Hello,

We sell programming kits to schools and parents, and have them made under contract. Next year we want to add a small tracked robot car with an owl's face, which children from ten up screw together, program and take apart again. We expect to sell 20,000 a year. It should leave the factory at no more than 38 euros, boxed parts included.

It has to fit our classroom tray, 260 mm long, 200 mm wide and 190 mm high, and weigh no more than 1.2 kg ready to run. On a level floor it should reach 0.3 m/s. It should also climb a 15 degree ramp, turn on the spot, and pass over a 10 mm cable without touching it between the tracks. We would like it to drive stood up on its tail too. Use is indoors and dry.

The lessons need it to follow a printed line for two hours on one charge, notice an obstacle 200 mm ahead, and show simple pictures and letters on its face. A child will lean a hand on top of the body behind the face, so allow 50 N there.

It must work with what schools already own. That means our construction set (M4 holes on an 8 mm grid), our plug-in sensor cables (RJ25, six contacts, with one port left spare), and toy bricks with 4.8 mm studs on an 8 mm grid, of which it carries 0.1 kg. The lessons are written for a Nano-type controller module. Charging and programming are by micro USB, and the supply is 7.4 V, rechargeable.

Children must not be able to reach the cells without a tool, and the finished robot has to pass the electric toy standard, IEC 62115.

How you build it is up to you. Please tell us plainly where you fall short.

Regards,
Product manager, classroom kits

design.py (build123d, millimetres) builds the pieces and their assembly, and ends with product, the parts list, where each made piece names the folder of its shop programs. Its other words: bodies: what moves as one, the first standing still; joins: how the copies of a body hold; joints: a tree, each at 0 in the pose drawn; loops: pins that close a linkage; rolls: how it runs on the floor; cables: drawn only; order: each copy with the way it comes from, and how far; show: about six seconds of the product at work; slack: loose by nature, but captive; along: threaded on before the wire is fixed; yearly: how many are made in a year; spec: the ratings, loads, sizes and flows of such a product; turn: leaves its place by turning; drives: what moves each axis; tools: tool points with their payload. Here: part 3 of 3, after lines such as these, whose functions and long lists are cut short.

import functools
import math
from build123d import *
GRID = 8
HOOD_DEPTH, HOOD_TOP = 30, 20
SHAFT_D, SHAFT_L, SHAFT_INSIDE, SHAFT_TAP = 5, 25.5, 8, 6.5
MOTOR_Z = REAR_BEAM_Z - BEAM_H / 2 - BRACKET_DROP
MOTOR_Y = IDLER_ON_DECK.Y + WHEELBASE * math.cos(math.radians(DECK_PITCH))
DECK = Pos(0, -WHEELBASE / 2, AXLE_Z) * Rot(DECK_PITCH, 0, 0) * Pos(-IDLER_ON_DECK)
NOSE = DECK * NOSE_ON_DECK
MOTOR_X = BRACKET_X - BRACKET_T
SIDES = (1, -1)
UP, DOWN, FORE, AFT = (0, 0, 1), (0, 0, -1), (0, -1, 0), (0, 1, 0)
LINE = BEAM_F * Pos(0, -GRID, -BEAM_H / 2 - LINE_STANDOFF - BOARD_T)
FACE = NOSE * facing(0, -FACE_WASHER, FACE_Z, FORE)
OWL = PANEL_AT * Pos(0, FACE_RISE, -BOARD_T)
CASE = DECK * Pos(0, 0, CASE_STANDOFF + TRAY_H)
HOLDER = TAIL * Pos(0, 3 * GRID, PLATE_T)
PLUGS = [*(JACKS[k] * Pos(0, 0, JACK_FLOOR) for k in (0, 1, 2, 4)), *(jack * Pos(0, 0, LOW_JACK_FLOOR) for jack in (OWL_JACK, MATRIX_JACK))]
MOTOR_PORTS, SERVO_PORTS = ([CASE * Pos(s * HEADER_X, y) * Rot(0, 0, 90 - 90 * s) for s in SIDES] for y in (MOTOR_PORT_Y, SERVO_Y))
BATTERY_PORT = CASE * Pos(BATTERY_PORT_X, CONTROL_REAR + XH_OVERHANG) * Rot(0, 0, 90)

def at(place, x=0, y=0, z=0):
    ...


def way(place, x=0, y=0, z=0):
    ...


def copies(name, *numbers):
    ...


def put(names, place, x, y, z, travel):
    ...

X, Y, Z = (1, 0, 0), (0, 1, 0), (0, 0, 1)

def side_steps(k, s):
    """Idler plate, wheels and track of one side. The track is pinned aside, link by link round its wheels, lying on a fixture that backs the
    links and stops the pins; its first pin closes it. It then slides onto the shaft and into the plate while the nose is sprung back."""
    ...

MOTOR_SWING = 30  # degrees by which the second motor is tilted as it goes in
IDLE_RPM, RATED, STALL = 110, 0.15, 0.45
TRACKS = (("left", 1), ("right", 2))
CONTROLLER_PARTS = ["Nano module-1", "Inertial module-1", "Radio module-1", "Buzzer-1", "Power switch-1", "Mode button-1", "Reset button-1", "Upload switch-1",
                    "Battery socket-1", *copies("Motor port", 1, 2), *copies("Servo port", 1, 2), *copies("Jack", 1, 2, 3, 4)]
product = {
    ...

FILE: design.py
    "order": [
        {"put": ["Body-1"]}, put(copies("Window trim", 1, 2), DECK, *UP, 20),
        put(copies("Short spacer", 1, 2), DECK, *DOWN, 20), put("Beam-2", DECK, *DOWN, 30), put(copies("Rear beam screw", 1, 2), DECK, *DOWN, 30),
        put(copies("Motor bracket", 1, 2), DECK, *DOWN, 30), put(copies("Screw M4x12", *range(1, 9)), DECK, *DOWN, 40),
        {"put": ["Gearmotor-1", "Gearmotor shaft-1"], "path": [way(DECK, -SHAFT_L - 2), way(DECK, z=-40)]},
        put(copies("Motor screw", 1, 2), DECK, *X, 35),
        # The second motor is swung in from below, past the first.
        {"put": ["Gearmotor-2", "Gearmotor shaft-2"], "turn": {"at": at(DECK, -MOTOR_X - 6.5, MOTOR_Y, MOTOR_Z - 23), "axis": way(DECK, *Y), "angle": MOTOR_SWING},
         "from": way(DECK * Rot(0, MOTOR_SWING, 0), *X), "travel": 60},
        put(copies("Motor screw", 3, 4), DECK, -1, 0, 0, 35),
        # Both face cables are laid through the nose's window now: their plugs do not pass beside the matrix's jack.
        put(copies("Face washer", 1, 2), NOSE, *FORE, 20),
        {"group": "matrix", "steps": [{"put": ["Matrix board-1"]}, put("Low jack-1", FACE, *DOWN, 20)]},
        put("@matrix", NOSE, *FORE, 30), put(copies("Face spacer", 1, 2), NOSE, *FORE, 20),
        {"group": "face", "steps": [
            {"put": ["Owl board-1"]}, put(["Transducer-1", "Transducer mesh-1"], OWL, *UP, 20), put(["Transducer-2", "Transducer mesh-2"], OWL, *UP, 20),
            put("Upright jack-1", OWL, *DOWN, 20), put("Face panel-1", OWL, *UP, 20),
            put(copies("Screw M4x12", 15, 16), OWL, *UP, 25), put(copies("Nut M4", 1, 2), OWL, *DOWN, 20)]},
        put("@face", NOSE, *FORE, 30), put(copies("Screw M4x12", 13, 14), NOSE, *FORE, 25),
        put(copies("Battery standoff", 1, 2), DECK, *DOWN, 50),
        {"group": "charger", "steps": [{"put": ["Charger board-1"]}, put("Battery switch-1", DECK, *UP, 10)]},
        {"group": "battery", "steps": [
            {"put": ["Battery box-1"]}, put("Cell-1", DECK, *UP, 30), put("Cell-2", DECK, *UP, 30), put("Thermistor-1", DECK, *UP, 10),
            put("@charger", DECK, *UP, 30), put("Light pipe-1", DECK, *X, 10), put("Battery lid-1", DECK, *UP, 30), put(copies("Box screw", 1, 2, 3, 4), DECK, *UP, 15)]},
        {"put": ["@battery"], "path": [way(DECK, y=-3), way(DECK, z=-70)]}, put(copies("Battery screw", 1, 2), DECK, *DOWN, 60),
        {"group": "front beam", "steps": [{"put": ["Beam-1"]}, put(copies("Line standoff", 1, 2), NOSE, *DOWN, 25), put(copies("Screw M4x12", 9, 10), NOSE, *UP, 60)]},
        put(copies("Long spacer", 1, 2), NOSE, *DOWN, 25), put("@front beam", NOSE, *DOWN, 25), put(copies("Front beam screw", 1, 2), NOSE, *DOWN, 40),
        {"group": "line sensor", "steps": [{"put": ["Line board-1"]}, put(copies("Reflex sensor", 1, 2, 3), LINE, *DOWN, 15), put("Jack-5", LINE, *UP, 20),
                                           put("RJ25 plug-4", PLUGS[3], *X, 20)]},
        put("@line sensor", NOSE, *DOWN, 30), put(copies("Screw M4x12", 11, 12), NOSE, *DOWN, 25),
        {"group": "tail", "steps": [
            {"put": ["Ball holder-1"]}, put("Ball-1", HOLDER, *DOWN, 30), put("Ball seat-1", HOLDER, *DOWN, 25),
            put(copies("Seat screw", 1, 2), HOLDER, *DOWN, 25), put("T plate-1", HOLDER, *DOWN, 15),
            put(copies("Screw M4x16", 7, 8), HOLDER, *DOWN, 25), put(copies("Nut M4", 3, 4), HOLDER, *UP, 30)]},
        put(copies("Short spacer", 7, 8), DECK, *AFT, 20), put("@tail", DECK, *AFT, 40), put(copies("Screw M4x16", 5, 6), DECK, *AFT, 30),
        put(copies("Case standoff", 1, 2, 3, 4), DECK, *UP, 30), put("Case tray-1", DECK, *UP, 40),
        {"group": "controller", "steps": [{"put": ["Controller board-1"]}, *(put(part, CASE, *UP, 25) for part in CONTROLLER_PARTS)]},
        put("@controller", DECK, *UP, 40), put("Case lid-1", DECK, *UP, 40), put(copies("Screw M4x12", 17, 18, 19, 20), DECK, *UP, 40),
        *(put(f"RJ25 plug-{k + 1}", PLUGS[k], *X, 25) for k in range(3)),
        {"put": ["RJ25 plug-6"], "path": [way(NOSE, z=15), way(NOSE, y=20), way(NOSE, z=40)]}, put("RJ25 plug-5", PLUGS[4], *X, 25),
        *(put(f"Motor plug-{k}", port, *X, 25) for k, port in enumerate(MOTOR_PORTS, 1)), put("Battery plug-1", BATTERY_PORT, *X, 20),
        *(step for k, s in zip((1, 2), SIDES) for step in side_steps(k, s)),
    ],
    "rolls": {"along": FORE, "driven_by": "left drive",
              "wheels": [[f"{side} {kind}", f"{kind.capitalize()} wheel-{k}"] for side, k in TRACKS for kind in ("drive", "idler")]},
    "show": [{"move": {"left drive": 900, "right drive": 900}, "seconds": 2}, {"light": True, "seconds": 1},
             {"move": {"left drive": 180, "right drive": 180}, "seconds": 1.6}, {"move": {"left drive": 720, "right drive": 720}, "seconds": 1.4}],
    "spec": {"grams": 1000, "volts": 7.4, "run_hours": 2,
             "loads": [{"on": "Body-1", "newtons": 50, "way": DOWN, "at": at(NOSE, 0, HOOD_DEPTH - GRID, HOOD_TOP)},  # a hand that leans on the hood
                       {"joint": "left drive", "newton_metres": STALL}]},
}
